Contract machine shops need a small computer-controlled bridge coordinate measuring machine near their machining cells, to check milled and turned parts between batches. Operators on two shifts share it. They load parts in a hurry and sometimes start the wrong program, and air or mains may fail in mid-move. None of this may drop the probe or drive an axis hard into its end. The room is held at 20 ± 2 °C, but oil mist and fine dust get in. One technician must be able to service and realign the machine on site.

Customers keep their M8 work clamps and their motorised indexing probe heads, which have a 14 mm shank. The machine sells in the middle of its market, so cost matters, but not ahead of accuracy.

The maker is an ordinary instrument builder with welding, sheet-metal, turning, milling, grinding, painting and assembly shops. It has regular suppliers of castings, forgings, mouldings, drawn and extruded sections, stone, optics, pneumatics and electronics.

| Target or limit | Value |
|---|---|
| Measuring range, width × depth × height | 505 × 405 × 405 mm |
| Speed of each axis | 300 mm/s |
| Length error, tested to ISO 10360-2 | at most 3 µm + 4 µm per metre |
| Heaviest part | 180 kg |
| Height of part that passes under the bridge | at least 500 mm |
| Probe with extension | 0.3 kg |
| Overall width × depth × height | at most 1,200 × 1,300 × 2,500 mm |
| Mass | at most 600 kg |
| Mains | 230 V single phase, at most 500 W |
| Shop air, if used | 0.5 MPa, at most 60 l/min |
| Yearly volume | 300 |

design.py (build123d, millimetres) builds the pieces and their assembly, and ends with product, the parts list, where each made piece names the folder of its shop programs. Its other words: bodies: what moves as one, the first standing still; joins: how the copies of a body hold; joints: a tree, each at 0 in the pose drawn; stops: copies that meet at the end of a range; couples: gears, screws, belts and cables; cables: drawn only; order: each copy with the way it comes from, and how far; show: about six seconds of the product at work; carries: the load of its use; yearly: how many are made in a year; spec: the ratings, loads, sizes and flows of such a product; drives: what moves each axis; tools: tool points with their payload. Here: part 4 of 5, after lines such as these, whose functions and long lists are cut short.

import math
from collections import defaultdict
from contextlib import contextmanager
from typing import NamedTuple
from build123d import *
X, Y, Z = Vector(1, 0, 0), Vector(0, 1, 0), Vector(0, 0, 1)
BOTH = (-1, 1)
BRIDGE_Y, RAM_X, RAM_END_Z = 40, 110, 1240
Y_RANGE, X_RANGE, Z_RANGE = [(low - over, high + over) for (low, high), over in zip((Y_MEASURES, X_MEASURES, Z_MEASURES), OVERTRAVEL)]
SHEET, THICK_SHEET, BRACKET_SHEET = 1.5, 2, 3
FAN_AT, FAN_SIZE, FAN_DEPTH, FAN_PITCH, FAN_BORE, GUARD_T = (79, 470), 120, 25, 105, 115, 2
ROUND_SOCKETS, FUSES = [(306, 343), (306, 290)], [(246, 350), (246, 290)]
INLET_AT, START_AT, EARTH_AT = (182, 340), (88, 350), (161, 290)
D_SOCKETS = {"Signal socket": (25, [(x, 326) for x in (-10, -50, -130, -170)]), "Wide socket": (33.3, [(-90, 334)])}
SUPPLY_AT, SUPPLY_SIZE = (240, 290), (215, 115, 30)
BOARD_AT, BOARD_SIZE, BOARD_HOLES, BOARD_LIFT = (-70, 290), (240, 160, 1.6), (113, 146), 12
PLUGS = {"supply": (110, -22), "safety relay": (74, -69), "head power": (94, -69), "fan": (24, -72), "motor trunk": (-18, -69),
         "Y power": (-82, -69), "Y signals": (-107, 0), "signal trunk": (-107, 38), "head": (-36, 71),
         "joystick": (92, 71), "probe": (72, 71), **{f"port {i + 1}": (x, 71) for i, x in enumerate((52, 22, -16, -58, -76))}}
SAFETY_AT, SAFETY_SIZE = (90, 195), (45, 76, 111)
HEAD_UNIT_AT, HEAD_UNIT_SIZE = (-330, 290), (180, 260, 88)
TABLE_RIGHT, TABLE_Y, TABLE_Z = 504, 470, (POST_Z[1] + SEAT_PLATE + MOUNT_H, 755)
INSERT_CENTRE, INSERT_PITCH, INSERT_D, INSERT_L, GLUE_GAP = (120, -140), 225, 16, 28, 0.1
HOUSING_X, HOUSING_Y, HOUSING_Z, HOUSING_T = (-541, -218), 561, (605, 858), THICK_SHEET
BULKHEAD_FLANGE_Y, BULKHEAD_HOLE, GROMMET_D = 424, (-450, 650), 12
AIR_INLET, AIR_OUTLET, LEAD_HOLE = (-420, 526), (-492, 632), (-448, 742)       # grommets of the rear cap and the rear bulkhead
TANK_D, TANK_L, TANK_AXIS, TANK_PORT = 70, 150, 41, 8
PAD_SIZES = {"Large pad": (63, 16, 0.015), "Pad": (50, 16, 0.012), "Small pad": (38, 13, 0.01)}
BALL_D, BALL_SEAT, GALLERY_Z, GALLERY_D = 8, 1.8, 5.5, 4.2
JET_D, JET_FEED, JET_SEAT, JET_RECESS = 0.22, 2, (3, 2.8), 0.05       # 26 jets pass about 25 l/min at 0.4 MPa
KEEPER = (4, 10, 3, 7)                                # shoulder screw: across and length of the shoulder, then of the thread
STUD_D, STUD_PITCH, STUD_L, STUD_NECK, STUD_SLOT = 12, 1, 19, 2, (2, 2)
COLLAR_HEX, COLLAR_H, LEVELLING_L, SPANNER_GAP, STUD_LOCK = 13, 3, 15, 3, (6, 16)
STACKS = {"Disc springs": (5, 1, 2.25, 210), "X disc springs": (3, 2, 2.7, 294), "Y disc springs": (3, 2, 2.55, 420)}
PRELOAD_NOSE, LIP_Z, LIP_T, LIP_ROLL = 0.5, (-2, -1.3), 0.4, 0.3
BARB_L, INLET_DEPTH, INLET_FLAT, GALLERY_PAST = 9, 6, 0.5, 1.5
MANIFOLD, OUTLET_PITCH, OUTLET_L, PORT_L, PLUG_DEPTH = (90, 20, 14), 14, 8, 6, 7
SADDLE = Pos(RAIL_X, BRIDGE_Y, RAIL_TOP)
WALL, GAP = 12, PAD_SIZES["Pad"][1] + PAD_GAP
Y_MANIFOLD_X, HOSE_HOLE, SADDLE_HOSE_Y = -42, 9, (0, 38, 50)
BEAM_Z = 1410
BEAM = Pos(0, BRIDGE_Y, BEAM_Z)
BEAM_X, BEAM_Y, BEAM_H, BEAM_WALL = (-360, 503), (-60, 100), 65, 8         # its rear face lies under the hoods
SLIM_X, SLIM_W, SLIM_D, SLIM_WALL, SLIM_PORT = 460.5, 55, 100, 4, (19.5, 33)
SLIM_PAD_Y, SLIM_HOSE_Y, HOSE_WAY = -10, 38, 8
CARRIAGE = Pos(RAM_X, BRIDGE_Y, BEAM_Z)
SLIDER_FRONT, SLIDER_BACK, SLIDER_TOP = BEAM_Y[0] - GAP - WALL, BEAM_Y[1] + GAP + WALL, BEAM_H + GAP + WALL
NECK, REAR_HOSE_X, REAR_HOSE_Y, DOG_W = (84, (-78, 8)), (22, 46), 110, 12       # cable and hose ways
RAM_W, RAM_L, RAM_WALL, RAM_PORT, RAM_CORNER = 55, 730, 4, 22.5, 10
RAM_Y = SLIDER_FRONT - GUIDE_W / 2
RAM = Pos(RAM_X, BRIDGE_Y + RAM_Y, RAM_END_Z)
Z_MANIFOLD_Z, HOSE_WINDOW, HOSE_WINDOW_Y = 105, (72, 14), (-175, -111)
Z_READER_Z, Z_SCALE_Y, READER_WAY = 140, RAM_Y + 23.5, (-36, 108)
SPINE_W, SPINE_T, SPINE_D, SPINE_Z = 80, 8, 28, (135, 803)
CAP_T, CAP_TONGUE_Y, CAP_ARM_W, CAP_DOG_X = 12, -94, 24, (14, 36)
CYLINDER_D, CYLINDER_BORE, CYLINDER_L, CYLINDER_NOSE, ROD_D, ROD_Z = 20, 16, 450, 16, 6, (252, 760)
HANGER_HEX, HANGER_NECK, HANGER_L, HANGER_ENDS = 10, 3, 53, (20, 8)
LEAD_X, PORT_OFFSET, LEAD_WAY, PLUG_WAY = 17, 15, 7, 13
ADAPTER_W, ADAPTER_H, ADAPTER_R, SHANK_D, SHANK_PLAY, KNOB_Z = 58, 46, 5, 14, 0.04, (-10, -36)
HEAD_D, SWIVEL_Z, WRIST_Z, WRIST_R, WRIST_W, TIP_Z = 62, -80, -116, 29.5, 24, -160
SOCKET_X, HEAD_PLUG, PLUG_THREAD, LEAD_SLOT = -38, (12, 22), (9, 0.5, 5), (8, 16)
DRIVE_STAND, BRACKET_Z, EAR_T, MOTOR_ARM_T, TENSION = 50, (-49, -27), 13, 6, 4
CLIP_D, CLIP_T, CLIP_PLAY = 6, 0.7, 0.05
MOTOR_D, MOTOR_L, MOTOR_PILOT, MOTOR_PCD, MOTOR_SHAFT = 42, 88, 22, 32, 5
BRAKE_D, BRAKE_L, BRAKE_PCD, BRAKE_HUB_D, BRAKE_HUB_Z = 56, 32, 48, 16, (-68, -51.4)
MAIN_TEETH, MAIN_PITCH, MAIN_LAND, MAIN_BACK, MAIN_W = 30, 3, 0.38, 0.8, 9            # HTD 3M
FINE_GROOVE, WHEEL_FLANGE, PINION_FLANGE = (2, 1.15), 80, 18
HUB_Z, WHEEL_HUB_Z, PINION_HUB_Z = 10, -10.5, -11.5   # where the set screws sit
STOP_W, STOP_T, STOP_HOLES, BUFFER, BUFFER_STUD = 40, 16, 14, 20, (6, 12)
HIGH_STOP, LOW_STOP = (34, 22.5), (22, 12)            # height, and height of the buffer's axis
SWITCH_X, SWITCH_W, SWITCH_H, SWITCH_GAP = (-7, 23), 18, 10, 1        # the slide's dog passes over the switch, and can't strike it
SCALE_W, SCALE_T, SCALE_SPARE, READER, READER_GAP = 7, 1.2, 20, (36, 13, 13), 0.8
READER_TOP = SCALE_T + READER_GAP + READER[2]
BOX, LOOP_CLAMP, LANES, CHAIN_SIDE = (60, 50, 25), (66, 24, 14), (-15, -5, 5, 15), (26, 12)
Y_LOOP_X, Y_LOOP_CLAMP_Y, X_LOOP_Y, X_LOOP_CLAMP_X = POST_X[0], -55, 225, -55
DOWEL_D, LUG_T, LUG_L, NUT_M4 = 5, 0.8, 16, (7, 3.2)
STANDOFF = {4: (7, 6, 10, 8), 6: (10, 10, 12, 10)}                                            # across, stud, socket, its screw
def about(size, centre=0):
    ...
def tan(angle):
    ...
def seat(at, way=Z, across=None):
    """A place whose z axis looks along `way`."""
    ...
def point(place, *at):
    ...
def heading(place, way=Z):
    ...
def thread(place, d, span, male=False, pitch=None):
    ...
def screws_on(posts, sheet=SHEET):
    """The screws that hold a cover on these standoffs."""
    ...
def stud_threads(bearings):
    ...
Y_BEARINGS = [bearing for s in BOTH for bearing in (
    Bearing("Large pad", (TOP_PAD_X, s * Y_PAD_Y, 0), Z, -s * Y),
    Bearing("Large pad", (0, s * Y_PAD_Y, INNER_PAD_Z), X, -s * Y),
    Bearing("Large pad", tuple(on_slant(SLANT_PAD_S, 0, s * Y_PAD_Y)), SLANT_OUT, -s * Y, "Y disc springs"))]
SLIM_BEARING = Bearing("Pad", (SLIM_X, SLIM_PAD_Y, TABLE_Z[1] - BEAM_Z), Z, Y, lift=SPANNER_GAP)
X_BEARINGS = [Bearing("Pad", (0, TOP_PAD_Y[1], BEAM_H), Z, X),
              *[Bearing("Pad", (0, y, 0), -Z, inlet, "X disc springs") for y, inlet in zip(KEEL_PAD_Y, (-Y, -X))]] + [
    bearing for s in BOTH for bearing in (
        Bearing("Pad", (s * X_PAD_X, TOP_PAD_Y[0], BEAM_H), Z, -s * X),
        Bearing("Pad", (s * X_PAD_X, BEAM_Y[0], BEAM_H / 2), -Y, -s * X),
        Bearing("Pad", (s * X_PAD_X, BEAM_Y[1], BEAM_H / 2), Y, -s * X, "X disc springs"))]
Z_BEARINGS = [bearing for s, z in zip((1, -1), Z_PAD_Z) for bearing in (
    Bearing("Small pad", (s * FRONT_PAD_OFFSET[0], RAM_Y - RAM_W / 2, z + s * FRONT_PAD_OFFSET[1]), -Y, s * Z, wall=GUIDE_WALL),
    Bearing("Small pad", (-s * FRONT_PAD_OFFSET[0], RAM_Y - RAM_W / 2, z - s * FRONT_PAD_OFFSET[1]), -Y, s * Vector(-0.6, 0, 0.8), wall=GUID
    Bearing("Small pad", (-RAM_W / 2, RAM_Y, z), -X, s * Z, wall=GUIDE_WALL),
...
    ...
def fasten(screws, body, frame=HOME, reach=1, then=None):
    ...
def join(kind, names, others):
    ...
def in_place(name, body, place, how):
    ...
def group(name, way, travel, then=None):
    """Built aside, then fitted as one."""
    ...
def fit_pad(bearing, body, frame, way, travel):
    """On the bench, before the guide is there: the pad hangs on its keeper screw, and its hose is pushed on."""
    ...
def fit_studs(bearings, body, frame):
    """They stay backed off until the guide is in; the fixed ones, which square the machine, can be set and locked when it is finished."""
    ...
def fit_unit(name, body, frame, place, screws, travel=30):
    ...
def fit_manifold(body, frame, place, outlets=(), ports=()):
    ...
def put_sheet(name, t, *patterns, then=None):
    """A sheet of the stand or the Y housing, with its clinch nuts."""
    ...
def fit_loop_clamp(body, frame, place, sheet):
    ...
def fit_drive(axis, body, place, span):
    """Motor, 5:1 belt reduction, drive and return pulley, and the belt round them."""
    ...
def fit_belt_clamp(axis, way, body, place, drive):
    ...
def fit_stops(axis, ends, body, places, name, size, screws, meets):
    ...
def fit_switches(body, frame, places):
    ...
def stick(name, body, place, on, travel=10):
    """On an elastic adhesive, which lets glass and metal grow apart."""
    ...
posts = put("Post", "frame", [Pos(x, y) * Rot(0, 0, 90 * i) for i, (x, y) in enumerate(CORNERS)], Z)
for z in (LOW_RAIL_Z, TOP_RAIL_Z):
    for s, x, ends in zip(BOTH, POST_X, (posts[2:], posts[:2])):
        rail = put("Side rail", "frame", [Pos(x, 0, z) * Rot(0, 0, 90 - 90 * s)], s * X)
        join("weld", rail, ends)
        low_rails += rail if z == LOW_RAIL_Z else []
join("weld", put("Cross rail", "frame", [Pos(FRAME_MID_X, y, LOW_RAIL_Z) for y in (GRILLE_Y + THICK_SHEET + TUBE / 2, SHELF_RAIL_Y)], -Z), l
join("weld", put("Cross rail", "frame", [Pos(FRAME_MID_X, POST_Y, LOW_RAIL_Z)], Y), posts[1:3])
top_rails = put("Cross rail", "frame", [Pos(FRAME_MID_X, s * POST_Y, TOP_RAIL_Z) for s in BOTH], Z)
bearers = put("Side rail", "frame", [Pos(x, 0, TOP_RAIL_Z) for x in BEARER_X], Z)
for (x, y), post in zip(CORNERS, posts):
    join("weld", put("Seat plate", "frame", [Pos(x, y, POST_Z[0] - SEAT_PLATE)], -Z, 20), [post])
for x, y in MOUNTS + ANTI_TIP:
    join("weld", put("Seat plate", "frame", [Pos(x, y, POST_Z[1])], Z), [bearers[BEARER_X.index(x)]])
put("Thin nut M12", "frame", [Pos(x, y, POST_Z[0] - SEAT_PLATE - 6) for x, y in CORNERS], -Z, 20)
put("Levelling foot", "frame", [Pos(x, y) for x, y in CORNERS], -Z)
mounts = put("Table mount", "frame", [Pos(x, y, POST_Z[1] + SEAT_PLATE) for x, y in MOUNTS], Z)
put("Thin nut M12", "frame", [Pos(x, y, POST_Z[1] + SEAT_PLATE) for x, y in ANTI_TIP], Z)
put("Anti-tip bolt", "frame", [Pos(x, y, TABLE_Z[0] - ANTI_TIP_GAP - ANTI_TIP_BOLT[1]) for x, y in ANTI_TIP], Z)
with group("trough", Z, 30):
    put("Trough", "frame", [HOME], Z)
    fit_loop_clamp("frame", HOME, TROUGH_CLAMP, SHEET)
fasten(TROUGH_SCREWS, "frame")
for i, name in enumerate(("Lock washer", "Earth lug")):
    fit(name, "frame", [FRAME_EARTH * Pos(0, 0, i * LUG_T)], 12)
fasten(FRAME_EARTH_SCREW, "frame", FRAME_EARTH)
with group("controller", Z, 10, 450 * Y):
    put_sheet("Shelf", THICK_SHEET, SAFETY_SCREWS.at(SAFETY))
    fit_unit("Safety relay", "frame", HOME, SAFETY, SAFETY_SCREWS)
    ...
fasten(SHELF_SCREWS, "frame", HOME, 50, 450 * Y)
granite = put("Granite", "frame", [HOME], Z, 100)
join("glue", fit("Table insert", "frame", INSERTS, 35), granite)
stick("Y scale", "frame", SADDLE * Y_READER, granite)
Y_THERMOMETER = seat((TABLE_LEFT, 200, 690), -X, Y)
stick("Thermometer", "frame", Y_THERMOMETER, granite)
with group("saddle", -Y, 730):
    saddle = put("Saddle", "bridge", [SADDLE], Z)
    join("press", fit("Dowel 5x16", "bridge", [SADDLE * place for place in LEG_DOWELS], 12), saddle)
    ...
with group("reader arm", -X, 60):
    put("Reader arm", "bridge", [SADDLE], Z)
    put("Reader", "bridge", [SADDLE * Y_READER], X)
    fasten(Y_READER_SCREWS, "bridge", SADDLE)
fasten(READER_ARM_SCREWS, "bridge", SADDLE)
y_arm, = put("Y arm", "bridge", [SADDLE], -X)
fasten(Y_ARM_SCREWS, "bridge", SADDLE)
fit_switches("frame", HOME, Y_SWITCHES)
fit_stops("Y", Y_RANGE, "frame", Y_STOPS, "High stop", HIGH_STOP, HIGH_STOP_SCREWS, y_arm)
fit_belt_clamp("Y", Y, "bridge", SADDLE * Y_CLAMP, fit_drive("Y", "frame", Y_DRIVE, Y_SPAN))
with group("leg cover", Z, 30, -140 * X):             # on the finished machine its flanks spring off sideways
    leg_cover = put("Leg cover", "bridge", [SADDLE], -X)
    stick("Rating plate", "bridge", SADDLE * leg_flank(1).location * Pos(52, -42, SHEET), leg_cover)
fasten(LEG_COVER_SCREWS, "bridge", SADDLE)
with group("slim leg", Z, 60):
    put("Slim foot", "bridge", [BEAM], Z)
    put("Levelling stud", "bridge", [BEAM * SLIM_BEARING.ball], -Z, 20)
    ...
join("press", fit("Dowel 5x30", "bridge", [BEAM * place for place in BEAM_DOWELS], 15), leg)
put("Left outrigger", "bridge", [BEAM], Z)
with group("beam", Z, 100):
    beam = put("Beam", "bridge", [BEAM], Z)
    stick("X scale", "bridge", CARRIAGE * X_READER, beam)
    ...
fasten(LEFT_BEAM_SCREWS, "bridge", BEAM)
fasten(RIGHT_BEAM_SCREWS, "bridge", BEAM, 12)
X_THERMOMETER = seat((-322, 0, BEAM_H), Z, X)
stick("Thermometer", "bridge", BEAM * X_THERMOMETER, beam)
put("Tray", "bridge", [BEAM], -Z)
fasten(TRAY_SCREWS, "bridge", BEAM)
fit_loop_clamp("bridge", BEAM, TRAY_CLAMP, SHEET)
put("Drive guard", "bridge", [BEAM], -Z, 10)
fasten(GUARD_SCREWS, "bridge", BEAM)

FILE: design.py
fit_unit("Junction box", "bridge", BEAM, X_BOX, BOX_SCREWS)
x_arm, = put("X arm", "carriage", [CARRIAGE], Y)
fasten(X_ARM_SCREWS, "carriage", CARRIAGE)
fit_switches("bridge", BEAM, X_SWITCHES)
fit_stops("X", X_RANGE, "bridge", [BEAM * place for place in X_STOPS], "Low stop", LOW_STOP, LOW_STOP_SCREWS, x_arm)
fit_belt_clamp("X", X, "carriage", CARRIAGE * X_CLAMP, fit_drive("X", "bridge", BEAM * X_DRIVE, X_SPAN))
fit_manifold("carriage", CARRIAGE, X_MANIFOLD, [(0, 1)])
put("X loop arm", "carriage", [CARRIAGE], Z)
fasten(X_LOOP_ARM_SCREWS, "carriage", CARRIAGE)
fit_loop_clamp("carriage", CARRIAGE, SLIDER_CLAMP, BRACKET_SHEET)

# Ram in its guide, spine, balance cylinder and Z drive
Z_THERMOMETER = seat((0, RAM_WALL - RAM_W / 2, RAM_L - 60), Y, Z)
with group("ram guide", -Y, 60):
    put("Ram guide", "carriage", [CARRIAGE], Z)
    put("Reader", "carriage", [CARRIAGE * Z_READER], Z, 130)
    fasten(Z_READER_SCREWS, "carriage", CARRIAGE)
    for bearing in Z_BEARINGS:
        fit_pad(bearing, "carriage", CARRIAGE, -Z if bearing.inlet.Z > 0 else Z, 100)
    fit_studs(Z_BEARINGS, "carriage", CARRIAGE)
    with group("ram", Z, 430):
        ram = put("Ram", "ram", [RAM], Z)
        stick("Z scale", "ram", CARRIAGE * Z_READER, ram)
        join("glue", put("Thermometer", "ram", [RAM * Z_THERMOMETER], Z, 80), ram)
fasten(GUIDE_SCREWS, "carriage", CARRIAGE, 120)
fit_unit("Manifold", "carriage", CARRIAGE, Z_MANIFOLD, MANIFOLD_SCREWS)
with group("spine", Y, 60):
    put("Spine", "carriage", [CARRIAGE], Z)
    fit_stops("Z", Z_RANGE[:1], "carriage", [CARRIAGE * Z_STOPS[0]], "Low stop", LOW_STOP, LOW_STOP_SCREWS, "Ram cap-1")
    fit_switches("carriage", CARRIAGE, Z_SWITCHES)
    fit_unit("Junction box", "carriage", CARRIAGE, Z_BOX, BOX_SCREWS)
    fit_unit("Regulator", "carriage", CARRIAGE, REGULATOR, REGULATOR_SCREWS)
fasten(SPINE_SCREWS, "carriage", CARRIAGE)
with group("balance cylinder", Z, 480):
    cylinder = lay("Cylinder barrel", "ram", [RAM * Pos(0, 0, RAM_L)]) + lay("Cylinder rod", "carriage", [CARRIAGE * Pos(0, RAM_Y, 0)])
    step(cylinder, Z, 60)
    put("Ram cap", "ram", [RAM], Z, 220)
fasten(RAM_CAP_SCREWS, "ram", RAM)
fit_stops("Z", Z_RANGE[1:], "carriage", [CARRIAGE * Z_STOPS[1]], "Low stop", LOW_STOP, LOW_STOP_SCREWS, "Ram cap-1")
put("Thin nut M6", "carriage", [CARRIAGE * Pos(0, RAM_Y, SPINE_Z[1] - HANGER_L) * Rot(180, 0, 0)], Z, 20)
with group("top plate", Z, 70):
    put("Top plate", "carriage", [CARRIAGE], Z)
    put("Hanger", "carriage", [CARRIAGE * Pos(0, RAM_Y, SPINE_Z[1])], -Z, 12)
fasten(TOP_PLATE_SCREWS, "carriage", CARRIAGE)
fit_belt_clamp("Z", Z, "ram", RAM * Z_CLAMP, fit_drive("Z", "carriage", CARRIAGE * Z_DRIVE, Z_SPAN))

# Head
put("Head adapter", "ram", [RAM], -Z)
fasten(ADAPTER_SCREWS, "ram", RAM, 20)
head = lay("Head", "ram", [RAM]) + lay("Head swivel", "swivel", [RAM]) + lay("Head wrist", "wrist", [RAM])
step(head, -Z, 50)
fit("Knob", "ram", [RAM * place for place in KNOBS])
fit("Head plug", "ram", [RAM * HEAD_SOCKET], 10)
put("Probe", "wrist", [RAM], -Z, 10)

# Covers of bridge and carriage
for standing in (LEFT_HOOD_POSTS, MAIN_HOOD_POSTS, RAIL_POSTS):
    fasten(standing, "bridge", BEAM)
with group("main hood", X, 870):                      # the band comes and goes with it, through the slider's step
    main_hood = put("Main hood", "bridge", [BEAM], Z)
    join("glue", put("X dust band", "bridge", [BEAM], Y, 10), main_hood)
    put("Hood rail", "bridge", [BEAM * HOOD_RAIL_AT], -X, 840)
    fasten(MAIN_RAIL_SCREWS, "bridge", BEAM)
put("Left hood", "bridge", [BEAM], -X, 200)
for screws in (screws_on(LEFT_HOOD_POSTS), screws_on(MAIN_HOOD_POSTS), RAIL_POST_SCREWS, LEFT_RAIL_SCREWS):
    fasten(screws, "bridge", BEAM)
for s, name in zip(BOTH, ("Left wing", "Right wing")):
    fasten(WING_POSTS[s], "carriage", CARRIAGE)
    put(name, "carriage", [CARRIAGE], -Y)
    fasten(screws_on(WING_POSTS[s]), "carriage", CARRIAGE)
for standing in (SHELL_LOW_POSTS, SHELL_TOP_POSTS, BACK_COVER_POSTS):
    fasten(standing, "carriage", CARRIAGE)
with group("Z cover", -Y, 130):
    z_cover = put("Z cover", "carriage", [CARRIAGE], -Y)
    join("glue", put("Fascia", "carriage", [CARRIAGE], -Y), z_cover)
fasten(SHELL_SCREWS, "carriage", CARRIAGE)
put("Back cover", "carriage", [CARRIAGE], Y, 160)
fasten(screws_on(BACK_COVER_POSTS), "carriage", CARRIAGE)

# Y housing
in_place("Y dust band", "frame", HOME, "threaded")
for anchor in ANCHORS.values():
    put("Band anchor", "frame", [anchor], heading(anchor, Y), 30)
    fasten(BAND_SCREWS, "frame", anchor)
with group("front bulkhead", -Y, 60):
    put_sheet("Front bulkhead", THICK_SHEET, *BULKHEAD_NUTS[-1])
    fit("Grommet", "frame", GROMMETS[-1], 10)
with group("rear bulkhead", Y, 60):
    put_sheet("Rear bulkhead", THICK_SHEET, *BULKHEAD_NUTS[1])
    fit("Grommet", "frame", GROMMETS[1], 10)
    fit_unit("Junction box", "frame", HOME, Y_BOX, BOX_SCREWS)
    fit_unit("Air valve", "frame", HOME, VALVE, VALVE_SCREWS)
    fit_unit("Pressure switch", "frame", HOME, PRESSURE_SWITCH, PRESSURE_SCREWS)
    fit_unit("Air tank", "frame", HOME, TANK, TANK_SCREWS)
for s in BOTH:
    fasten(BULKHEAD_SCREWS[s], "frame")
    fasten(TENSION_SCREWS, "frame", ANCHORS[s])
with group("side cover", -X, 170):
    put("Side cover", "frame", [HOME], -X)
    step(lay("Air unit", "frame", [AIR_UNIT]) + lay("Air knob", "frame", [AIR_UNIT * seat((0, -40, 32), -Y)])
         + lay("Air handle", "frame", [AIR_UNIT * seat((0, -30, z), -Y, X) for z in (88, 126)]), Z, 30)
    fasten(AIR_UNIT_SCREWS, "frame", AIR_UNIT)
put("Inner strip", "frame", [HOME], X)
for s in BOTH:
    fasten(SIDE_COVER_SCREWS[s], "frame")
    fasten(STRIP_SCREWS[s], "frame")

# Stand panels
for s, name in zip(BOTH, ("Left panel", "Right panel")):
    put(name, "frame", [HOME], s * X)
    fasten(SIDE_SCREWS[s], "frame")
with group("front panel", -Y, 120):
    put("Front panel", "frame", [HOME], -Y)
    with group("grille", Y, 110):
        put_sheet("Grille", THICK_SHEET, GRILLE_TOP_SCREWS)
    fasten(GRILLE_TOP_SCREWS, "frame")
for screws in (FRONT_SCREWS, WRAP_SCREWS[-1], GRILLE_LOW_SCREWS):
    fasten(screws, "frame")
with group("cabinet", -Y, 60):
    cabinet = put_sheet("Cabinet", SHEET, CABINET_BACK_SCREWS, then=(-200, 70, 0))
    join("glue", put("Window", "frame", [HOME], Y, 130), cabinet)
for screws in (CABINET_SCREWS, CABINET_BACK_SCREWS):
    fasten(screws, "frame")
with group("rear panel", Y, 70):
    put_sheet("Rear panel", SHEET, BRUSH_SCREWS)
    with group("connector plate", -Y, 30):
        put_sheet("Connector plate", THICK_SHEET, PORT_SCREWS, INLET_SCREWS.at(*on_ports(INLET_AT)))
        for name, places, nut in (("Round socket", on_ports(*ROUND_SOCKETS), "Panel nut"), ("Start button", on_ports(START_AT), "Panel nut"),
                                  ("Fuse holder", on_ports(*FUSES), "Thin nut M12x1")):
            fit(name, "frame", places, 40)
            fit(nut, "frame", [place * seat((0, 0, -THICK_SHEET), -Z) for place in places], 40)
        fit_unit("Mains inlet", "frame", HOME, on_ports(INLET_AT)[0], INLET_SCREWS)
        for name, (_, points) in D_SOCKETS.items():
            fit(name, "frame", on_ports(*points), 10, -Z)
            fasten(D_SOCKET_SCREWS[name].at(*on_ports(*points)), "frame")
        fasten(EARTH_SCREW, "frame")
        for name, place in zip(("Lock washer", "Earth lug", "Nut M4", "Earth lug", "Earth lug", "Nut M4"), EARTH_STACK):
            fit(name, "frame", [place], 12)
    fasten(PORT_SCREWS, "frame")
    fit("Fan", "frame", [FAN], 30, -Z)
    fit_unit("Fan guard", "frame", HOME, FAN, FAN_SCREWS)
    fit("Nut M4", "frame", FAN_SCREWS.at(FAN).behind(0), 12)
    put("Cable brush", "frame", [HOME], Y)
    fasten(BRUSH_SCREWS, "frame")
for screws in (REAR_SCREWS, WRAP_SCREWS[1]):
    fasten(screws, "frame")
with group("front cap", -Y, 130):
    put("Front cap", "frame", [HOME], -Y)
    fit("Stop button", "frame", [STOP_BUTTON], 50)
    fit("Panel nut", "frame", [STOP_BUTTON * seat((0, 0, -HOUSING_T), -Z)], 50)
with group("rear cap", Y, 130):
    put("Rear cap", "frame", [HOME], Y)
    fit("Grommet", "frame", [CAP_GROMMET], 10)
for s in BOTH:
    fasten(CAP_SIDE_SCREWS[s], "frame")
    fasten(CAP_TOP_SCREWS[s], "frame")


# ==================================================================== Cables and hoses
BLACK, GREY, BLUE, RED, EARTH = "black rubber", "#b9b9b4 plastic", "#3f7fc8 plastic", "#8c2a1e plastic", "#7fae2a plastic"
CABLES = []
CLAMP_MIDDLE = (0, 0, LOOP_CLAMP[2] / 2)
DECK_CABLE_Z, LEG_CABLE_X, HOOD_CABLE_X, NECK_CABLE_Z, SPINE_CABLE_Y = 47, -72, -372, 71, -68


def on(body, frame, *corners):
    """Corners of a cable's way that move with a body; a fourth number is a bend's radius."""
    return [(body, point(frame, *tuple(corner)[:3]), (*corner, 0)[3]) for corner in corners]


def cable(d, finish, *stretches):
    """Straight runs between the corners, and bends of a little over three diameters."""
    way = [corner for stretch in stretches for corner in stretch]
    runs = [b[1] - a[1] for a, b in zip(way, way[1:])]
    wanted = [0] + [(radius or 3.2 * d) * tan(a.get_angle(b) / 2) for (_, _, radius), a, b in zip(way[1:], runs, runs[1:])] + [0]
    room = [min(1, run.length / max(a + b, 0.1)) for run, a, b in zip(runs, wanted, wanted[1:])]
    through = [(way[0][0], way[0][1], runs[0].normalized())]
    for i, (body, corner, _) in enumerate(way[1:], 1):
        reach = wanted[i] * min(room[i - 1:i + 1])
        for s, run in zip(BOTH, runs[i - 1:i + 1]):
            at = corner + run.normalized() * s * reach
            if (at - through[-1][1]).length > 1:
                through.append((body, at, run.normalized()))
    CABLES.append({"d": d, "finish": finish, "through": [[body, numbers(at), numbers(along)] for body, at, along in through]})


def outlet(body, manifold, i, s, lead=14):
    """Leaves outlet i (-2 to 2) on side s of a manifold."""
    return on(body, manifold * OUTLETS[i, s], (0, 0, 0), (0, 0, lead))


def port(body, manifold, s, lead=20):
    return on(body, manifold * END_PORTS[s], (0, 0, 0), (0, 0, lead))


def to_pad(body, frame, bearing, lead=14):
    return on(body, frame * bearing.barb, (0, 0, BARB_L + lead), (0, 0, BARB_L))


def to_lid(body, box, x, y, lead=22):
    return on(body, box, (x, y, BOX[2] + lead), (x, y, BOX[2]))


def from_switch(body, place, lead=13):
    return on(body, place, *[(SWITCH_X[1] + x, 0, SWITCH_H / 2) for x in (0, lead)])


def to_board(plug, lead=50):
    return on("frame", BOARD, (*PLUGS[plug], lead), (*PLUGS[plug], BOARD_SIZE[2]))


def to_safety_relay(x, s, lead):
    return on("frame", SAFETY, *[(x, s * (SAFETY_SIZE[1] / 2 - 8), SAFETY_SIZE[2] - 14 + z) for z in (lead, 0)])


def behind(at, depth, lead=30, across=(0, 0)):
    """Leaves the back of a fitting on the connector plate."""
    return on("frame", on_ports(at)[0], (*across, -depth), (*across, -depth - lead))


def to_supply(i):
    return on("frame", SUPPLY, (7 - SUPPLY_SIZE[0] / 2, 45 - 10 * i, 70), (7 - SUPPLY_SIZE[0] / 2, 45 - 10 * i, 16))


def y_chain(lane):
    """From the trough's clamp round the energy chain's bend to the saddle's clamp."""
    x, low, high = Y_LOOP_X + lane, point(TROUGH_CLAMP, *CLAMP_MIDDLE).Z, point(SADDLE * SADDLE_CLAMP, *CLAMP_MIDDLE).Z
    radius, clamp, half = (high - low) / 2, BRIDGE_Y + Y_LOOP_CLAMP_Y, LOOP_CLAMP[1] / 2
    far = clamp - 2 * half + Y_RANGE[0] / 2 - radius
    return (on("frame", HOME, (x, TROUGH_CLAMP.position.Y - half, low), (x, far, low, radius))
            + on("bridge", HOME, (x, far, high, radius), (x, clamp - half, high)))


def y_loop(lane, rise, height, turn):
    """Into the trough, through the chain, and on behind the saddle's clamp as far as `turn`."""
    chain = y_chain(lane)
    (x, _, low), high = chain[0][1], chain[-1][1].Z
    return on("frame", HOME, *rise, (x, 325, height), (x, 240, low)) + chain[1:-1] + on("bridge", HOME, (x, BRIDGE_Y + turn, high))


def over_the_deck(y, start=-140):
    """Over the Y dust band, through the gap in the saddle's rib, into the leg's groove."""
    return on("bridge", SADDLE, (start, y, DECK_CABLE_Z), (LEG_CABLE_X, y, DECK_CABLE_Z), (LEG_CABLE_X, y, 300))


def over_the_leg(y):
    """Out of the groove and back under the X motor, each cable bent round the next."""
    return on("bridge", BEAM, (HOOD_CABLE_X, y, -120), (HOOD_CABLE_X, y, 6 - y, 31 - y))


def x_chain(lane):
    """From the tray's clamp round the energy chain's bend to the slider's clamp."""
    y, low, high = X_LOOP_Y + lane, point(TRAY_CLAMP, *CLAMP_MIDDLE).Z, point(SLIDER_CLAMP, *CLAMP_MIDDLE).Z
    radius, clamp, half = (high - low) / 2, RAM_X + X_LOOP_CLAMP_X, LOOP_CLAMP[1] / 2
    far = clamp + 2 * half + X_RANGE[1] / 2 + radius
    return (on("bridge", BEAM, (TRAY_CLAMP.position.X + half, y, low), (far, y, low, radius))
            + on("carriage", BEAM, (far, y, high, radius), (clamp + half, y, high)))


def x_loop(lane, height):
    """Down into the tray, through the chain, and forward over the slider's roof."""
    chain, y, x = x_chain(lane), X_LOOP_Y + lane, X_LOOP_CLAMP_X - 48 - lane
    low, high = chain[0][1].Z - BEAM_Z, chain[-1][1].Z - BEAM_Z
    return on("bridge", BEAM, (-195, y, height), (-130, y, low)) + chain[1:-1] + on("carriage", CARRIAGE, (x, y, high), (x, 100, high))


def through_neck(x):
    """Down through the slider's roof, and forward between the beam and the X dust band."""
    return on("carriage", CARRIAGE, (x, -38, NECK_CABLE_Z), (x, SPINE_CABLE_Y, NECK_CABLE_Z))


def to_spine(lane, x, up):
    """From the X chain over the manifold and through the neck, into the spine's channel."""
    return (on("carriage", CARRIAGE, (X_LOOP_CLAMP_X - 48 - lane, 72 - lane, 114), (x, 30 - lane, 114), (x, -8, 114)) + through_neck(x)
            + on("carriage", CARRIAGE, (x, SPINE_CABLE_Y, 108), (up, SPINE_CABLE_Y, 190)))


def z_loop(start, fixed, rise):
    """Stands in an arch between the spine and the ram's cap."""
    top = CAP_Z + CAP_T + Z_RANGE[1] / 2 + rise
    radius = math.dist(fixed, (start[0], RAM_Y + start[1])) / 2
    return on("carriage", CARRIAGE, (*fixed, top, radius)) + on("ram", CARRIAGE, (start[0], RAM_Y + start[1], top, radius))


# Mains, and the wiring of the controller
for i, fuse in enumerate(FUSES):
    cable(3, RED, behind(INLET_AT, 28, 30, (-6, 10 - 20 * i)), behind(fuse, 35, 23, (3, 0))[::-1])
    cable(3, RED, behind(fuse, 35, 60, (-3, 0)), to_supply(i))
cable(3, EARTH, behind(INLET_AT, 28, 20, (6, -15)), on("frame", EARTH_STACK[1], (LUG_L + 14, 0, 46), (LUG_L + 14, 0, 2), (LUG_L, 0, 2)))
cable(3, EARTH, on("frame", EARTH_STACK[3], (LUG_L, 0, 2), (LUG_L + 14, 0, 2), (LUG_L + 14, 0, 66)), to_supply(2))
cable(3, EARTH, on("frame", EARTH_STACK[4], (LUG_L, 0, 2), (LUG_L + 14, 0, 2), (LUG_L + 14, 0, 55)), on("frame", HOME, (360, 425, 260), (360, 425, 470)),
      on("frame", FRAME_EARTH * Pos(0, 0, LUG_T), (LUG_L + 40, 0, 2), (LUG_L, 0, 2)))
cable(6, RED, to_supply(6)[::-1], to_board("supply", 58))
cable(8, RED, to_board("safety relay", 120)[::-1], to_safety_relay(-12, 1, 35))
for s in BOTH:
    cable(1.4, GREY, behind(START_AT, 35, 30, (s * 5, 0)), to_safety_relay(8 - s * 4, 1, 40))
HEAD_UNIT_SIDE = HEAD_UNIT_AT[0] + HEAD_UNIT_SIZE[0] / 2
cable(5, RED, to_board("head power", 45)[::-1], on("frame", HOME, (0, 190, 170), (HEAD_UNIT_SIDE, 190, 170)))
cable(4, GREY, to_board("head", 30)[::-1], on("frame", HOME, (-130, 385, 155), (HEAD_UNIT_SIDE, 385, 155)))
cable(3, BLACK, on("frame", FAN, (0, -FAN_SIZE / 2, -20), (0, -FAN_SIZE / 2 - 14, -20), (-20, -FAN_SIZE / 2 - 14, -110)), to_board("fan"))
for at, plug in zip(ROUND_SOCKETS, ("probe", "joystick")):
    cable(5, GREY, behind(at, 25, 55), on("frame", HOME, (100, 400, at[1] - 45)), to_board(plug))
for i, at in enumerate(sorted((at for _, points in D_SOCKETS.values() for at in points), reverse=True)):
    cable(4, GREY, behind(at, 14, 60), to_board(f"port {i + 1}", 80))

# Y housing: its box takes power, signals and the two channels of the stop circuit from below, and the fixed leads by its lid
for i, (d, start) in enumerate(((5, to_safety_relay(0, -1, 90)), (8, to_board("Y power", 130)), (7, to_board("Y signals", 130)))):
    cable(d, BLACK, start[::-1], on("frame", HOME, (-432 - 11 * i, 425, 400 - 30 * i), (-432 - 11 * i, 425, 610), (-466 - 10 * i, 457, 660),
                                    (-466 - 10 * i, 457, Y_BOX.position.Z - BOX[1] / 2)))
cable(5, GREY, on("frame", STOP_BUTTON, (0, 0, -47), (0, 0, -66)),
      on("frame", HOME, (BULKHEAD_HOLE[0], -495, BULKHEAD_HOLE[1]), (BULKHEAD_HOLE[0], 305, BULKHEAD_HOLE[1])), to_lid("frame", Y_BOX, -20, 0, 60))

cable(6, BLACK, on("frame", Y_DRIVE * MOTOR_SEAT, (MOTOR_D / 2 - 3, 0, -79), (60, 0, -79)), on("frame", HOME, (-450, -290, 640), (-450, 320, 640)),
      to_lid("frame", Y_BOX, -18, -16, 40))
for place, x, lid in zip(Y_SWITCHES, (-443, -438), (0, 12)):
    lead = from_switch("frame", place)
    wall, y, _ = lead[1][1]
    cable(3, GREY, lead, on("frame", HOME, (wall, y, 634), (x, y, 634), (x, 335, 634)), to_lid("frame", Y_BOX, lid, -16, 30))
cable(3, GREY, on("frame", Y_THERMOMETER, (10, 0, 2), (115, 0, 2), (125, 0, 80)), to_lid("frame", Y_BOX, 0, 0, 60))
for s, place, lead in ((-1, VALVE, (47, 0, 17)), (1, PRESSURE_SWITCH, (0, 0, 18))):
    (x, z), back = (LEAD_HOLE[0], LEAD_HOLE[1] + s * 1.6), TABLE_Y + 40
    cable(3, GREY, on("frame", place, lead, (*lead[:2], 38)), on("frame", HOME, (x, back, z), (x, 428, z)), to_lid("frame", Y_BOX, 16, 14 + 5 * s, 17))

# Air: air unit, valve, pressure switch and tank, then the three manifolds and the balance regulator in a row
TANK_END = TANK_L / 2 + TANK_PORT
cable(6, GREY, on("frame", AIR_UNIT, (0, 16, 100), (0, 150, 100, 80)),
      on("frame", HOME, (-445, 400, 866, 200), (-452, 582, 866), (-505, 570, 584), (*AIR_INLET, 584), (*AIR_INLET, 628)),
      on("frame", VALVE, (0, 32, 9), (0, 13.5, 9)))
cable(6, BLUE, on("frame", VALVE, (0, -13.5, 9)), on("frame", PRESSURE_SWITCH, (0, 15, 9)))
cable(6, BLUE, on("frame", PRESSURE_SWITCH, (0, -15, 9), (0, -74, 9)), on("frame", TANK, (TANK_END + 21, 0, TANK_AXIS), (TANK_END, 0, TANK_AXIS)))
cable(6, BLUE, on("frame", TANK, (-TANK_END, 0, TANK_AXIS), (AIR_OUTLET[1] - TANK.position.Z, 0, TANK_AXIS)),
      y_loop(LANES[3], [(AIR_OUTLET[0], 420, AIR_OUTLET[1])], AIR_OUTLET[1], -34), port("bridge", SADDLE * Y_MANIFOLD, -1, 90)[::-1])
FEED_Y, SLIM_FEED_Y, OUTLET_Z = 12, 18, GAP - MANIFOLD[2] / 2
cable(6, BLUE, outlet("bridge", SADDLE * Y_MANIFOLD, -2, -1)[:1],
      on("bridge", SADDLE, (Y_MANIFOLD_X - 2 * OUTLET_PITCH, SADDLE_HOSE_Y[1], OUTLET_Z), (-150, SADDLE_HOSE_Y[1], OUTLET_Z)),
      over_the_deck(FEED_Y, -150), over_the_leg(FEED_Y), on("bridge", BEAM, (HOOD_CABLE_X, 55, -6), (-365, 85, -6), (-365, 115, 4), (-365, X_LOOP_Y + LANES[0], 4)),
      x_loop(LANES[0], 4), port("carriage", CARRIAGE * X_MANIFOLD, -1, 37)[::-1])
cable(6, BLUE, port("carriage", CARRIAGE * X_MANIFOLD, 1, 22), on("carriage", CARRIAGE, (73, -6, 114), (24, -6, 114)), through_neck(24),
      on("carriage", CARRIAGE, (24, SPINE_CABLE_Y, 114), (73, SPINE_CABLE_Y, 122), (73, -75, 182), (73, -112, 182)), port("carriage", CARRIAGE * Z_MANIFOLD, 1, 26)[::-1])
cable(6, BLUE, port("carriage", CARRIAGE * Z_MANIFOLD, -1, 22), on("carriage", CARRIAGE, (67, -180, 32), (67, -180, 280), (60, -100, 350), (52, -72, 385)),
      on("carriage", CARRIAGE * REGULATOR, (-20, 0, 12)))
cable(4, BLUE, on("carriage", CARRIAGE * REGULATOR, (20, 0, 12), (32, 0, 12)), on("carriage", CARRIAGE, (68, -112, 487)),
      z_loop((0, PORT_OFFSET), (68, -112), 40), on("ram", RAM, (0, PORT_OFFSET, RAM_L - 4)))

# Hoses to the pads
for (top, inner, slant), s in zip((Y_BEARINGS[:3], Y_BEARINGS[3:]), BOTH):
    cable(4, BLUE, outlet("bridge", SADDLE * Y_MANIFOLD, 0, -s)[:1], on("bridge", SADDLE, (Y_MANIFOLD_X, s * 62, OUTLET_Z), (-108, s * 72, OUTLET_Z)),
          to_pad("bridge", SADDLE, slant, 30))
    cable(4, BLUE, outlet("bridge", SADDLE * Y_MANIFOLD, 1, -s), to_pad("bridge", SADDLE, top))
    cable(4, BLUE, outlet("bridge", SADDLE * Y_MANIFOLD, 2, -s), on("bridge", SADDLE, (11, s * 60, OUTLET_Z)), to_pad("bridge", SADDLE, inner, 30))
cable(4, BLUE, outlet("bridge", SADDLE * Y_MANIFOLD, -1, -1)[:1],
      on("bridge", SADDLE, (Y_MANIFOLD_X - OUTLET_PITCH, SADDLE_HOSE_Y[2], OUTLET_Z), (-142, SADDLE_HOSE_Y[2], OUTLET_Z)), over_the_deck(SLIM_FEED_Y, -142),
      on("bridge", BEAM, (-365, SLIM_FEED_Y, -10), (-365, 28, 30), (SLIM_X - 60, 28, 30), (SLIM_X, SLIM_HOSE_Y, 30)), to_pad("bridge", BEAM, SLIM_BEARING, 14.5))


def down_the_back(x, z):
    return on("carriage", CARRIAGE, (x, 90, SLIDER_TOP + MANIFOLD[2] / 2), (x, REAR_HOSE_Y, SLIDER_TOP + MANIFOLD[2] / 2), (x, REAR_HOSE_Y, z))


X_HOSES = [(2, 1, down_the_back(REAR_HOSE_X[1], 70.5), 13), (0, -1, through_neck(0), 20.5), (-2, 1, down_the_back(-REAR_HOSE_X[1], -5.5), 13)] + [
    hose for s in BOTH for hose in (
        (2 * s, -1, [], 28), (s, -1, through_neck(s * OUTLET_PITCH), 44), (s, 1, down_the_back(s * REAR_HOSE_X[0], BEAM_H / 2), 12))]
for bearing, (i, s, via, lead) in zip(X_BEARINGS, X_HOSES):
    cable(4, BLUE, outlet("carriage", CARRIAGE * X_MANIFOLD, i, s), via, to_pad("carriage", CARRIAGE, bearing, lead))
FRONT_GAP, REAR_GAP = HOSE_WINDOW_Y
Z_HOSES = [(-1, 1, [(8, FRONT_GAP)]), (-2, 1, [(-36, FRONT_GAP - 5)]), (-1, -1, [(-35, REAR_GAP + 2), (-34, RAM_Y)]),
           (0, -1, [(34, REAR_GAP), (34, RAM_Y)]), (-2, -1, [(0, REAR_GAP)]),
           (1, 1, [(-8, FRONT_GAP)]), (2, 1, [(34, FRONT_GAP)]), (0, 1, [(-35, FRONT_GAP - 2), (-34, RAM_Y)]),
           (1, -1, [(34, REAR_GAP), (34, RAM_Y)]), (2, -1, [(0, REAR_GAP)])]
for bearing, (i, s, via) in zip(Z_BEARINGS, Z_HOSES):
    arrival = to_pad("carriage", CARRIAGE, bearing)
    lead = abs(via[0][1] - RAM_Y) - MANIFOLD[1] / 2 - OUTLET_L
    cable(4, BLUE, outlet("carriage", CARRIAGE * Z_MANIFOLD, i, s, lead), on("carriage", CARRIAGE, *[(*at, Z_MANIFOLD_Z + i * OUTLET_PITCH) for at in via]),
          arrival if bearing.inlet.X else arrival[1:])

for s in BOTH:
    cable(CHAIN_SIDE[1], "black plastic", y_chain(s * CHAIN_SIDE[0]))
    cable(CHAIN_SIDE[1], "black plastic", x_chain(s * CHAIN_SIDE[0]))

# Motor and shielded signal trunks to the bridge and on to the carriage, and the head's lead
X_BOX_ENDS, Z_BOX_FOOT = about(BOX[0], X_BOX.position.X), Z_BOX.position.Z - BOX[0] / 2
for i, (plug, d, y, inlet) in enumerate((("motor trunk", 7, -16, 264), ("signal trunk", 8, -7.5, 238))):
    rise, lane = (-440 - 8 * i, 372 + 12 * i), LANES[3 - i]
    cable(d, BLACK, to_board(plug, 170)[::-1], y_loop(LANES[2 - i], [(*rise, 380), (*rise, 614)], 614, y), over_the_deck(y), over_the_leg(y),
          on("bridge", BEAM, (HOOD_CABLE_X, inlet, 6 - y), (X_BOX_ENDS[0], inlet, min(6 - y, 20))))
    cable(d - 1, BLACK, on("bridge", BEAM, (X_BOX_ENDS[1], X_LOOP_Y + lane, 12)), x_loop(lane, 12), to_spine(lane, -36 + 7.5 * i, 2 + 8 * i),
          on("carriage", CARRIAGE, (2 + 8 * i, SPINE_CABLE_Y, Z_BOX_FOOT)))
cable(5, GREY, on("frame", HEAD_UNIT, (-60, 60, HEAD_UNIT_SIZE[2]), (-60, 60, 140)), y_loop(LANES[0], [(-458, 398, 400), (-458, 398, 614)], 614, 0),
      over_the_deck(0), over_the_leg(0), on("bridge", BEAM, (HOOD_CABLE_X, X_LOOP_Y + LANES[1], 6)), x_loop(LANES[1], 6), to_spine(LANES[1], -21.5, 18),
      on("carriage", CARRIAGE, (18, SPINE_CABLE_Y, 295), (28.5, SPINE_CABLE_Y, 325), (28.5, SPINE_CABLE_Y, 405), (28.5, -50, 440), (62, -52, 480), (62, -68, 505)),
      z_loop((LEAD_X, 0), (62, -68), 60),
      on("ram", RAM, (LEAD_X, 0, 260), (-LEAD_X, 0, 120), (-LEAD_X, 0, -2), (SOCKET_X, 0, -14), (SOCKET_X, 0, HEAD_PLUG[1] - ADAPTER_H)))

# Bridge
X_LID, OVER_WHEEL_Z = BEAM * X_BOX, DRIVE_STAND + WHEEL_FLANGE / 2 + 10
cable(6, BLACK, on("bridge", BEAM * X_DRIVE * MOTOR_SEAT, (MOTOR_D / 2 - 3, 0, -79)), to_lid("bridge", X_LID, -20, 17, DRIVE_STAND - BOX[2]))
cable(3, GREY, from_switch("bridge", BEAM * X_SWITCHES[0]), on("bridge", BEAM, (-305, 70, OVER_WHEEL_Z)), to_lid("bridge", X_LID, -5, -15, OVER_WHEEL_Z - BOX[2]))
cable(3, GREY, from_switch("bridge", BEAM * X_SWITCHES[1]),
      on("bridge", BEAM, (498, 135, 70), (498, 135, 2), (392, 135, 2), (365, 165, -8), (330, 175, -30), (-140, 185, -30), (-195, 190, 8), (-235, 195, 50)),
      to_lid("bridge", X_LID, 20, -15, 25))
cable(3, GREY, on("bridge", BEAM * X_THERMOMETER, (-10, 0, 2), (-22, 0, 2), (-12, 60, OVER_WHEEL_Z - BEAM_H)), to_lid("bridge", X_LID, -18, -15, OVER_WHEEL_Z - BOX[2]))
cable(4, GREY, on("bridge", SADDLE * Y_READER, (READER[0] / 2, 0, 8), (34, 0, 8)), on("bridge", SADDLE, (-146, -36, -80), (-146, 7, -10)),
      over_the_deck(6, -146), over_the_leg(6), on("bridge", BEAM, (HOOD_CABLE_X, 205, 0), (HOOD_CABLE_X, 231, 4), (X_BOX_ENDS[0], 231, 6)))

# Carriage
Z_LID = CARRIAGE * Z_BOX
cable(6, BLACK, on("carriage", CARRIAGE * Z_DRIVE * MOTOR_SEAT, (MOTOR_D / 2 - 3, 0, -79), (160, 0, -79)), to_lid("carriage", Z_LID, -12, 0, 25))
cable(3, RED, on("carriage", CARRIAGE * Z_DRIVE, (BRAKE_D / 2, 0, -65)), to_lid("carriage", Z_LID, -22, 8, 25))
cable(3, GREY, from_switch("carriage", CARRIAGE * Z_SWITCHES[0]), on("carriage", CARRIAGE, (46, -95, 322), (46, -45, 330)), to_lid("carriage", Z_LID, -22, 18, 12))
cable(3, GREY, from_switch("carriage", CARRIAGE * Z_SWITCHES[1], 335), on("carriage", CARRIAGE, (46, -95, 337), (46, -45, 345)), to_lid("carriage", Z_LID, 0, 18, 12))
cable(4, GREY, on("carriage", CARRIAGE * X_READER, (READER[0] / 2, 0, 8), (34, 0, 8)),
      on("carriage", CARRIAGE, (34, -74.5, -8), (34, -74.5, 105), (19, -76, 135), (19, -76, Z_BOX_FOOT)))
cable(4, GREY, on("carriage", CARRIAGE * Z_READER, (READER[0] / 2, 0, 8.5), (Z_READER_Z - READER_WAY[1], 0, 8.5)),
      on("carriage", CARRIAGE, (READER_WAY[0], -76, READER_WAY[1]), (14, -76, 140), (14, -76, Z_BOX_FOOT)))
cable(3, GREY, to_lid("carriage", Z_LID, 20, 18, 22)[::-1], on("carriage", CARRIAGE, (72, -35, 395), (72, -130, 400)), z_loop((0, -PORT_OFFSET), (72, -130), 45),
      on("ram", RAM, (0, -PORT_OFFSET, RAM_L - 15)), on("ram", RAM * Z_THERMOMETER, (22, 0, 2), (10, 0, 2)))


# ==================================================================== Product
PAINT, DARK, MID_GREY = "#d6d4cb paint", "black paint", "#8e9196 paint"
HARD_COAT, BRIGHT, ZINC = "#9b9ea6 anodised aluminium", "aluminium", "zinc steel"
TUBE_STEEL, SHEET_STEEL, SHEET_ALLOY, BAR_ALLOY, SECTION_ALLOY = (
    "mild steel S235", "steel DC01", "aluminium 5052-H32", "aluminium 6061-T6", "aluminium 6063-T6")
PIECES = {}


def made(material, finish, *names, **more):
    for name in names:
        PIECES[name] = {"folder": name.lower().replace(" ", "_"), "material": material, "finish": finish, **more}


def bought(name, sold_as, material, finish, grams, threads=(), **more):
    PIECES[name] = {"bought": sold_as, "material": material, "finish": finish, "grams": grams, **more}
    if threads:
        PIECES[name]["threads"] = list(threads)


def male(d, span, pitch=None):
    return thread(HOME, d, span, True, pitch)


made(TUBE_STEEL, DARK, "Post", "Cross rail", "Side rail", "Seat plate")
made(SHEET_STEEL, PAINT, "Front panel", "Rear panel", "Right panel", "Left panel", "Cabinet", "Front cap", "Rear cap", "Inner strip")
made(TUBE_STEEL, PAINT, "Side cover")
made(SHEET_STEEL, MID_GREY, "Grille")
made(SHEET_STEEL, ZINC, "Connector plate", "Shelf", "Front bulkhead", "Rear bulkhead", "Trough", "Jaw plate")
made(SHEET_ALLOY, PAINT, "Leg cover", "Left hood", "Main hood", "Left wing", "Right wing")
made(SHEET_ALLOY, MID_GREY, "Back cover")
made(SHEET_ALLOY, DARK, "Tray", "Drive guard", "Rating plate")
made(SHEET_ALLOY, BRIGHT, "Y loop arm", "X loop arm")
made("acrylic", "black plastic", "Window")
made("acrylic", "#1d2c48 plastic", "Fascia")
made("ABS", PAINT, "Z cover")
made("PET", "black plastic", "Y dust band", "X dust band", flexible=True)
made("FR4", "green", "Control board")
made("aluminium A356", PAINT, "Driven leg")
made(SECTION_ALLOY, PAINT, "Slim leg")
made(SECTION_ALLOY, HARD_COAT, "Beam", "Ram")
made(SECTION_ALLOY, BRIGHT, "Spine", "Hood rail")
made(SECTION_ALLOY, BRIGHT, "Saddle", threads=stud_threads(Y_BEARINGS))
made(SECTION_ALLOY, BRIGHT, "Slider", threads=stud_threads(X_BEARINGS))
made(SECTION_ALLOY, BRIGHT, "Ram guide", threads=stud_threads(Z_BEARINGS))
made(BAR_ALLOY, PAINT, "Slim foot", threads=stud_threads([SLIM_BEARING]))
made(BAR_ALLOY, PAINT, "Left outrigger", "Right outrigger")
made(BAR_ALLOY, HARD_COAT, *PAD_SIZES)
made(BAR_ALLOY, "#26262a anodised aluminium", "Head adapter")
made(BAR_ALLOY, BRIGHT, "Y arm", "Reader arm", "X arm", "Ram cap", "Drive bracket", "Return block", "Belt jaw", "High stop", "Low stop", "Band anchor")
made(BAR_ALLOY, BRIGHT, "Top plate", threads=[thread(Pos(0, RAM_Y, SPINE_Z[1]), ROD_D, (0, SPINE_T))])
made("stainless steel 303", "stainless steel", "Table insert", threads=[thread(HOME, 8, (0, -INSERT_L))])
made("steel C45", "steel", "Pulley shaft", "Brake shaft")
made("steel C45", "blackened steel", "Hanger", threads=[male(ROD_D, (SPINE_T, 2)), thread(HOME, ROD_D, (-HANGER_L, 14 - HANGER_L))])
made("steel C45", "blackened steel", "Ball stud", threads=[male(STUD_D, (STUD_NECK, STUD_L), STUD_PITCH)])
made("steel C45", "blackened steel", "Preload screw", threads=[male(STUD_D, (PRELOAD_NOSE, STUD_L), STUD_PITCH)], set=True)
made("steel C45", "blackened steel", "Levelling stud", threads=[male(STUD_D, (LEVELLING_L, COLLAR_H / 2 + STUD_NECK), STUD_PITCH)])
made("phenolic laminate", "#6b4a2b plastic", "Brake washer")
made("stainless spring steel 301", "stainless steel", "Leaf")

for name in PLACES:
    kind, _, size = name.rpartition(" ")
    standard = {"Cap screw": "ISO4762", "Button screw": "ISO7380", "Set screw": "ISO4026",
                "Thin nut": "ISO4035", "Nut": "ISO4032", "Clinch nut": "CLINCH", "Dowel": "ISO2338"}.get(kind)
    if standard:
        PIECES[name] = {"bought": f"{standard} {size}"}
    if kind == "Standoff":
        d, height = map(int, size[1:].split("x"))
        across, stud, socket, _ = STANDOFF[d]
        bought(name, f"hexagon standoff M{d} x {height}, male-female", "steel", ZINC, round(0.0068 * across**2 * height),
               [male(d, (0, -stud)), thread(HOME, d, (height, height - socket))])
PIECES.update({"Anti-tip bolt": {"bought": "ISO4017 M12x16"}, "Clip": {"bought": f"DIN6799 {CLIP_D}"}, "Ball": {"bought": f"BALL {BALL_D}"},
               "Fascia screw": {"bought": "ISO7380 M4x8", "finish": "blackened steel"}})

bought("Granite", "lapped black granite table with guide rail and bonded inserts, DIN 876 grade 0", "granite", "#55565a stone", 309000,
       [each for screws in GRANITE_SCREWS for each in screws.threads()])
bought("Levelling foot", "levelling foot M12 x 50, base 50", "steel", "black plastic", 84, [male(12, (28, 78))])
bought("Table mount", "rubber buffer mount 50 x 20 M12, one stud", "rubber", "black rubber", 110, [male(12, (0, -9))])
bought("Panel nut", "panel nut M22 x 1.5", "PA6", "black plastic", 3, [thread(HOME, 22, (0, 6), pitch=1.5)])
bought("Spacer", "brass board spacer M3 x 12, tapped through", "brass", "brass", 2, [thread(HOME, 3, (0, BOARD_LIFT))])
for name, (layers, nested, _, newtons) in STACKS.items():
    bought(name, f"stack of {layers * nested} disc springs DIN 2093 A, 8 x 4.2 x 0.4, {newtons} N", "spring steel", "blackened steel", round(0.11 * layers * nested, 2),
           flexible=True)
bought("Keeper screw", "shoulder screw 4 x 10, M3, 12.9", "steel", "blackened steel", 2.1, [male(KEEPER[2], (-1.5, -KEEPER[3]))])
bought("Stud lock", "set screw with brass tip M6 x 16", "steel", "blackened steel", 2.5, [male(STUD_LOCK[0], (1.5, STUD_LOCK[1]))])
bought("Fan", "axial fan 120 x 120 x 25, 24 V 4 W", "PBT-GF30", "black plastic", 172)
bought("Fan guard", "finger guard for a 120 mm fan", "steel", "chrome", 45)
bought("Cable brush", "brush cable entry 243 x 56", "PA6", "black plastic", 40)
bought("Round socket", "circular panel socket M22, 14 pins, for joystick box and probe", "PA6", "black plastic", 25, [male(22, (0, -25), 1.5)])
bought("Fuse holder", "panel fuse holder M12 with fuse 5 x 20, T4A 250 V", "PA6", "black plastic", 9, [male(12, (0, -12), 1)])
bought("Start button", "push button 22 mm, 1 NO", "PA6", "white plastic", 30, [male(22, (0, -20), 1.5)])
bought("Stop button", "latching mushroom stop button for a 22 mm hole, 24 V, 2 NC with positive opening", "PA6", "black plastic", 50, [male(22, (0, -20), 1.5)])
bought("Mains inlet", "mains entry module: C14 inlet and two-pole switch, 250 V 10 A", "PA6", "black plastic", 28)
bought("Signal socket", "D-sub socket, 9 pins, with M3 nuts", "steel", "#3a3a3c plastic", 8, D_SOCKET_SCREWS["Signal socket"].threads(5))
bought("Wide socket", "D-sub socket, 15 pins, with M3 nuts", "steel", "black plastic", 11, D_SOCKET_SCREWS["Wide socket"].threads(5))
bought("Power supply", "enclosed power supply 24 V 350 W, 14.6 A, 215 x 115 x 30", "aluminium", BRIGHT, 760, SUPPLY_SCREWS.threads(4))
bought("Head controller", "indexing head controller 24 V 50 W", "steel", "#2b2b2e paint", 2100, HEAD_UNIT_SCREWS.threads())
bought("Safety relay", "safety relay 24 V, two channels, monitored start, 3 force-guided NO contacts 8 A", "PA6", "#d9b52a plastic", 240)
AIR_UNIT_NAME = "air service unit G1/4 with shut-off valve, filters, regulator 0.4 MPa and gauge"
bought("Air unit", AIR_UNIT_NAME, "zinc", "#cfc6ae paint", 1100, AIR_UNIT_SCREWS.threads(7))
bought("Air knob", AIR_UNIT_NAME, "PA6", "black plastic", 40)
bought("Air handle", AIR_UNIT_NAME, "PA6", "#c0302a plastic", 10)
bought("Air valve", "main air solenoid valve with push-in ports for 6 mm tube, 24 V 4 W", "aluminium", BRIGHT, 106)
bought("Pressure switch", "in-line pressure switch 0.1 to 0.7 MPa, contact 24 V 2 A", "aluminium", "black plastic", 45)
bought("Air tank", "air reservoir 0.5 l, 1.6 MPa, with a check valve in its inlet, for 6 mm tube", "stainless steel 304", "stainless steel", 560)
bought("Regulator", "precision air regulator M5, 0.005 to 0.4 MPa", "aluminium", BRIGHT, 140)
bought("Manifold", "air manifold, 10 outlets and 2 ports, with push-in fittings for 4 and 6 mm tube", "aluminium", BRIGHT, 70)
bought("Outlet plug", "blanking plug for a 4 mm push-in fitting", "PBT-GF30", "white plastic", 0.3)
bought("Port plug", "blanking plug for a 6 mm push-in fitting", "PBT-GF30", "white plastic", 0.6)
bought("Jet", f"sapphire orifice {JET_D} mm in a brass holder", "brass", "brass", 0.14)
bought("Hose barb", "barb fitting M5 with sealing ring, for 4 mm tube", "brass", "nickel", 1.6, [male(5, (0, -4))])
CYLINDER_NAME = "low-friction round air cylinder 16 x 430"
bought("Cylinder barrel", CYLINDER_NAME, "aluminium", "stainless steel", 190, [male(CYLINDER_NOSE, (CAP_T + 4, 0), 1.5)])
bought("Cylinder rod", CYLINDER_NAME, "stainless steel 304", "stainless steel", 120, [male(ROD_D, (ROD_Z[1], ROD_Z[1] - 14))])
BEARING_NAME, MOTOR_NAME = "flanged ball bearing F608-2RS", "DC servo motor 24 V 60 W, 0.21 N m, with RS-422 encoder"
bought("Outer ring", BEARING_NAME, "bearing steel 100Cr6", "steel", 9)
bought("Inner ring", BEARING_NAME, "bearing steel 100Cr6", "steel", 4)
bought("Motor", MOTOR_NAME, "steel", "black paint", 400, MOTOR_SCREWS.threads(6))
bought("Rotor", MOTOR_NAME, "steel", "steel", 130)
bought("Brake", "spring-applied holding brake 2 N m, 24 V, bore 8", "steel", "blackened steel", 345)
bought("Brake hub", "spring-applied holding brake 2 N m, 24 V, bore 8", "steel", "steel", 14)
for name, sold_as, grams, d, z, span in (
        ("Pulley", "HTD 3M, 30 teeth, 9 mm belt, bore 8", 24, 4, HUB_Z, (4, 10)), ("Reduction wheel", "3GT, 80 teeth, 6 mm belt, bore 8", 114, 4, WHEEL_HUB_Z, (4, 10)),
        ("Pinion", "3GT, 16 teeth, 6 mm belt, bore 5", 5.2, 3, PINION_HUB_Z, (2.5, 6.5))):
    bought(name, f"flanged toothed pulley {sold_as}", "aluminium", BRIGHT, grams, [thread(seat((0, 0, z), Y), d, span[::-1])])
bought("Reduction belt", "timing belt 3GT, round-tooth 3 mm, 6 wide, endless, 288 long", "rubber", "black rubber", 4.5, flexible=True)

for axis, span, travel in (("Y", Y_SPAN, Y_RANGE), ("X", X_SPAN, X_RANGE), ("Z", Z_SPAN, Z_RANGE)):
    length = 2 * span + MAIN_TEETH * MAIN_PITCH
    bought(f"{axis} belt", f"timing belt round-tooth 3 mm, 9 wide, endless, {length} long", "rubber", "black rubber", round(0.022 * length), flexible=True)
    bought(f"{axis} scale", f"glass scale, 20 um pitch, with reference mark, {axis} axis, {travel[1] - travel[0]:.0f} mm", "glass", "#c9a646 metal", 10)
bought("Reader", "optical scale reader 5 V, 0.1 um, RS-422 with reference pulse", "aluminium", "black plastic", 12, [thread(Pos(s * 6, 0, READER_TOP), 3, (0, -8)) for s in BOTH])
bought("Thermometer", "Pt1000 surface sensor", "aluminium", BRIGHT, 2)
bought("Buffer", "cellular polyurethane buffer 20 x 20 M6, one stud", "rubber", "black rubber", 8, [male(BUFFER_STUD[0], (0, -BUFFER_STUD[1]))])
bought("Limit switch", "flat inductive proximity switch 30 x 18 x 10, 3 mm on all metals, 24 V, NPN, normally closed", "PBT-GF30", "#d9a12a plastic", 15)
bought("Junction box", "shielded distribution box with keyed plugs, 10 ways, 24 V 8 A", "PA6", "#3a3a3c plastic", 70)
bought("Loop clamp", "end bracket with strain relief for an energy chain 40 x 10 inside", "PA6", "black plastic", 12)
bought("Grommet", "cable grommet for a 12.5 mm hole in 2 mm sheet", "rubber", "black rubber", 1)
bought("Lock washer", "toothed lock washer for M4", "spring steel", ZINC, 0.2)
bought("Earth lug", "crimp ring terminal M4, 1.5 mm2", "copper", "tin", 1)
bought("Knob", "knurled thumb screw M5 x 26", "steel", "black plastic", 12, [male(5, (0, 24))])
HEAD_NAME = "motorised indexing probe head, two servo axes, swivel 360 degrees, tilt 105 degrees, 720 positions, 0.45 N m, 24 V"
bought("Head", HEAD_NAME, "aluminium", "black paint", 330, [thread(HEAD_SOCKET, PLUG_THREAD[0], (0, -PLUG_THREAD[2] - 2), pitch=PLUG_THREAD[1])])
bought("Head plug", "keyed circular cable plug M9, 14 pins", "brass", "black plastic", 9, [male(PLUG_THREAD[0], (0, -PLUG_THREAD[2]), PLUG_THREAD[1])])
bought("Head swivel", HEAD_NAME, "aluminium", "black paint", 200)
bought("Head wrist", HEAD_NAME, "aluminium", "black paint", 115, [thread(Pos(0, 0, WRIST_Z - WRIST_R), 8, (-1.5, 5))])
bought("Probe", "touch-trigger probe M8 with ruby stylus", "stainless steel 304", "stainless steel", 7, [thread(Pos(0, 0, WRIST_Z - WRIST_R), 8, (3.5, -1.5), True)])


def slide(name, on_body, moves, at, axis, travel):
    return {"name": name, "type": "slide", "on": on_body, "moves": moves, "at": numbers(at), "axis": numbers(axis), "range": list(travel)}


def hinge(name, on_body, axis, travel):
    return {"name": name, "type": "hinge", "on": on_body, "moves": name, "at": numbers(point(RAM, 0, 0, WRIST_Z)), "axis": numbers(axis), "range": list(travel)}


def copies(name, piece):
    return [place * piece for place in PLACES[name]]


if __name__ == "__main__":
    assembly = Compound(children=[
        *copies("Post", make_post()),  # Post
        *copies("Side rail", make_side_rail()),  # Side rail
        *copies("Cross rail", make_cross_rail()),  # Cross rail
        *copies("Seat plate", make_seat_plate()),  # Seat plate
        *copies("Trough", make_trough()),  # Trough
        *copies("Shelf", make_shelf()),  # Shelf
        *copies("Control board", make_control_board()),  # Control board
        *copies("Table insert", make_table_insert()),  # Table insert
        *copies("Saddle", make_saddle()),  # Saddle
        *copies("Driven leg", make_driven_leg()),  # Driven leg
        *copies("Y loop arm", make_y_loop_arm()),  # Y loop arm
        *copies("Large pad", make_large_pad()),  # Large pad
        *copies("Ball stud", make_ball_stud()),  # Ball stud
        *copies("Preload screw", make_preload_screw()),  # Preload screw
        *copies("Levelling stud", make_levelling_stud()),  # Levelling stud
        *copies("Reader arm", make_reader_arm()),  # Reader arm
        *copies("Y arm", make_y_arm()),  # Y arm
        *copies("Drive bracket", make_drive_bracket()),  # Drive bracket
        *copies("Pulley shaft", make_pulley_shaft()),  # Pulley shaft
        *copies("Return block", make_return_block()),  # Return block
        *copies("Leaf", make_leaf()),  # Leaf
        *copies("Jaw plate", make_jaw_plate()),  # Jaw plate
        *copies("Belt jaw", make_belt_jaw()),  # Belt jaw
        *copies("High stop", make_high_stop()),  # High stop
        *copies("Leg cover", make_leg_cover()),  # Leg cover
        *copies("Rating plate", make_rating_plate()),  # Rating plate
        *copies("Pad", make_pad()),  # Pad
        *copies("Slim foot", make_slim_foot()),  # Slim foot
        *copies("Slim leg", make_slim_leg()),  # Slim leg
        *copies("Right outrigger", make_right_outrigger()),  # Right outrigger
        *copies("Left outrigger", make_left_outrigger()),  # Left outrigger
        *copies("Beam", make_beam()),  # Beam
        *copies("Slider", make_slider()),  # Slider
        *copies("Tray", make_tray()),  # Tray
        *copies("Drive guard", make_drive_guard()),  # Drive guard
        *copies("X arm", make_x_arm()),  # X arm
        *copies("X loop arm", make_x_loop_arm()),  # X loop arm
        *copies("Ram guide", make_ram_guide()),  # Ram guide
        *copies("Ram", make_ram()),  # Ram
        *copies("Small pad", make_small_pad()),  # Small pad
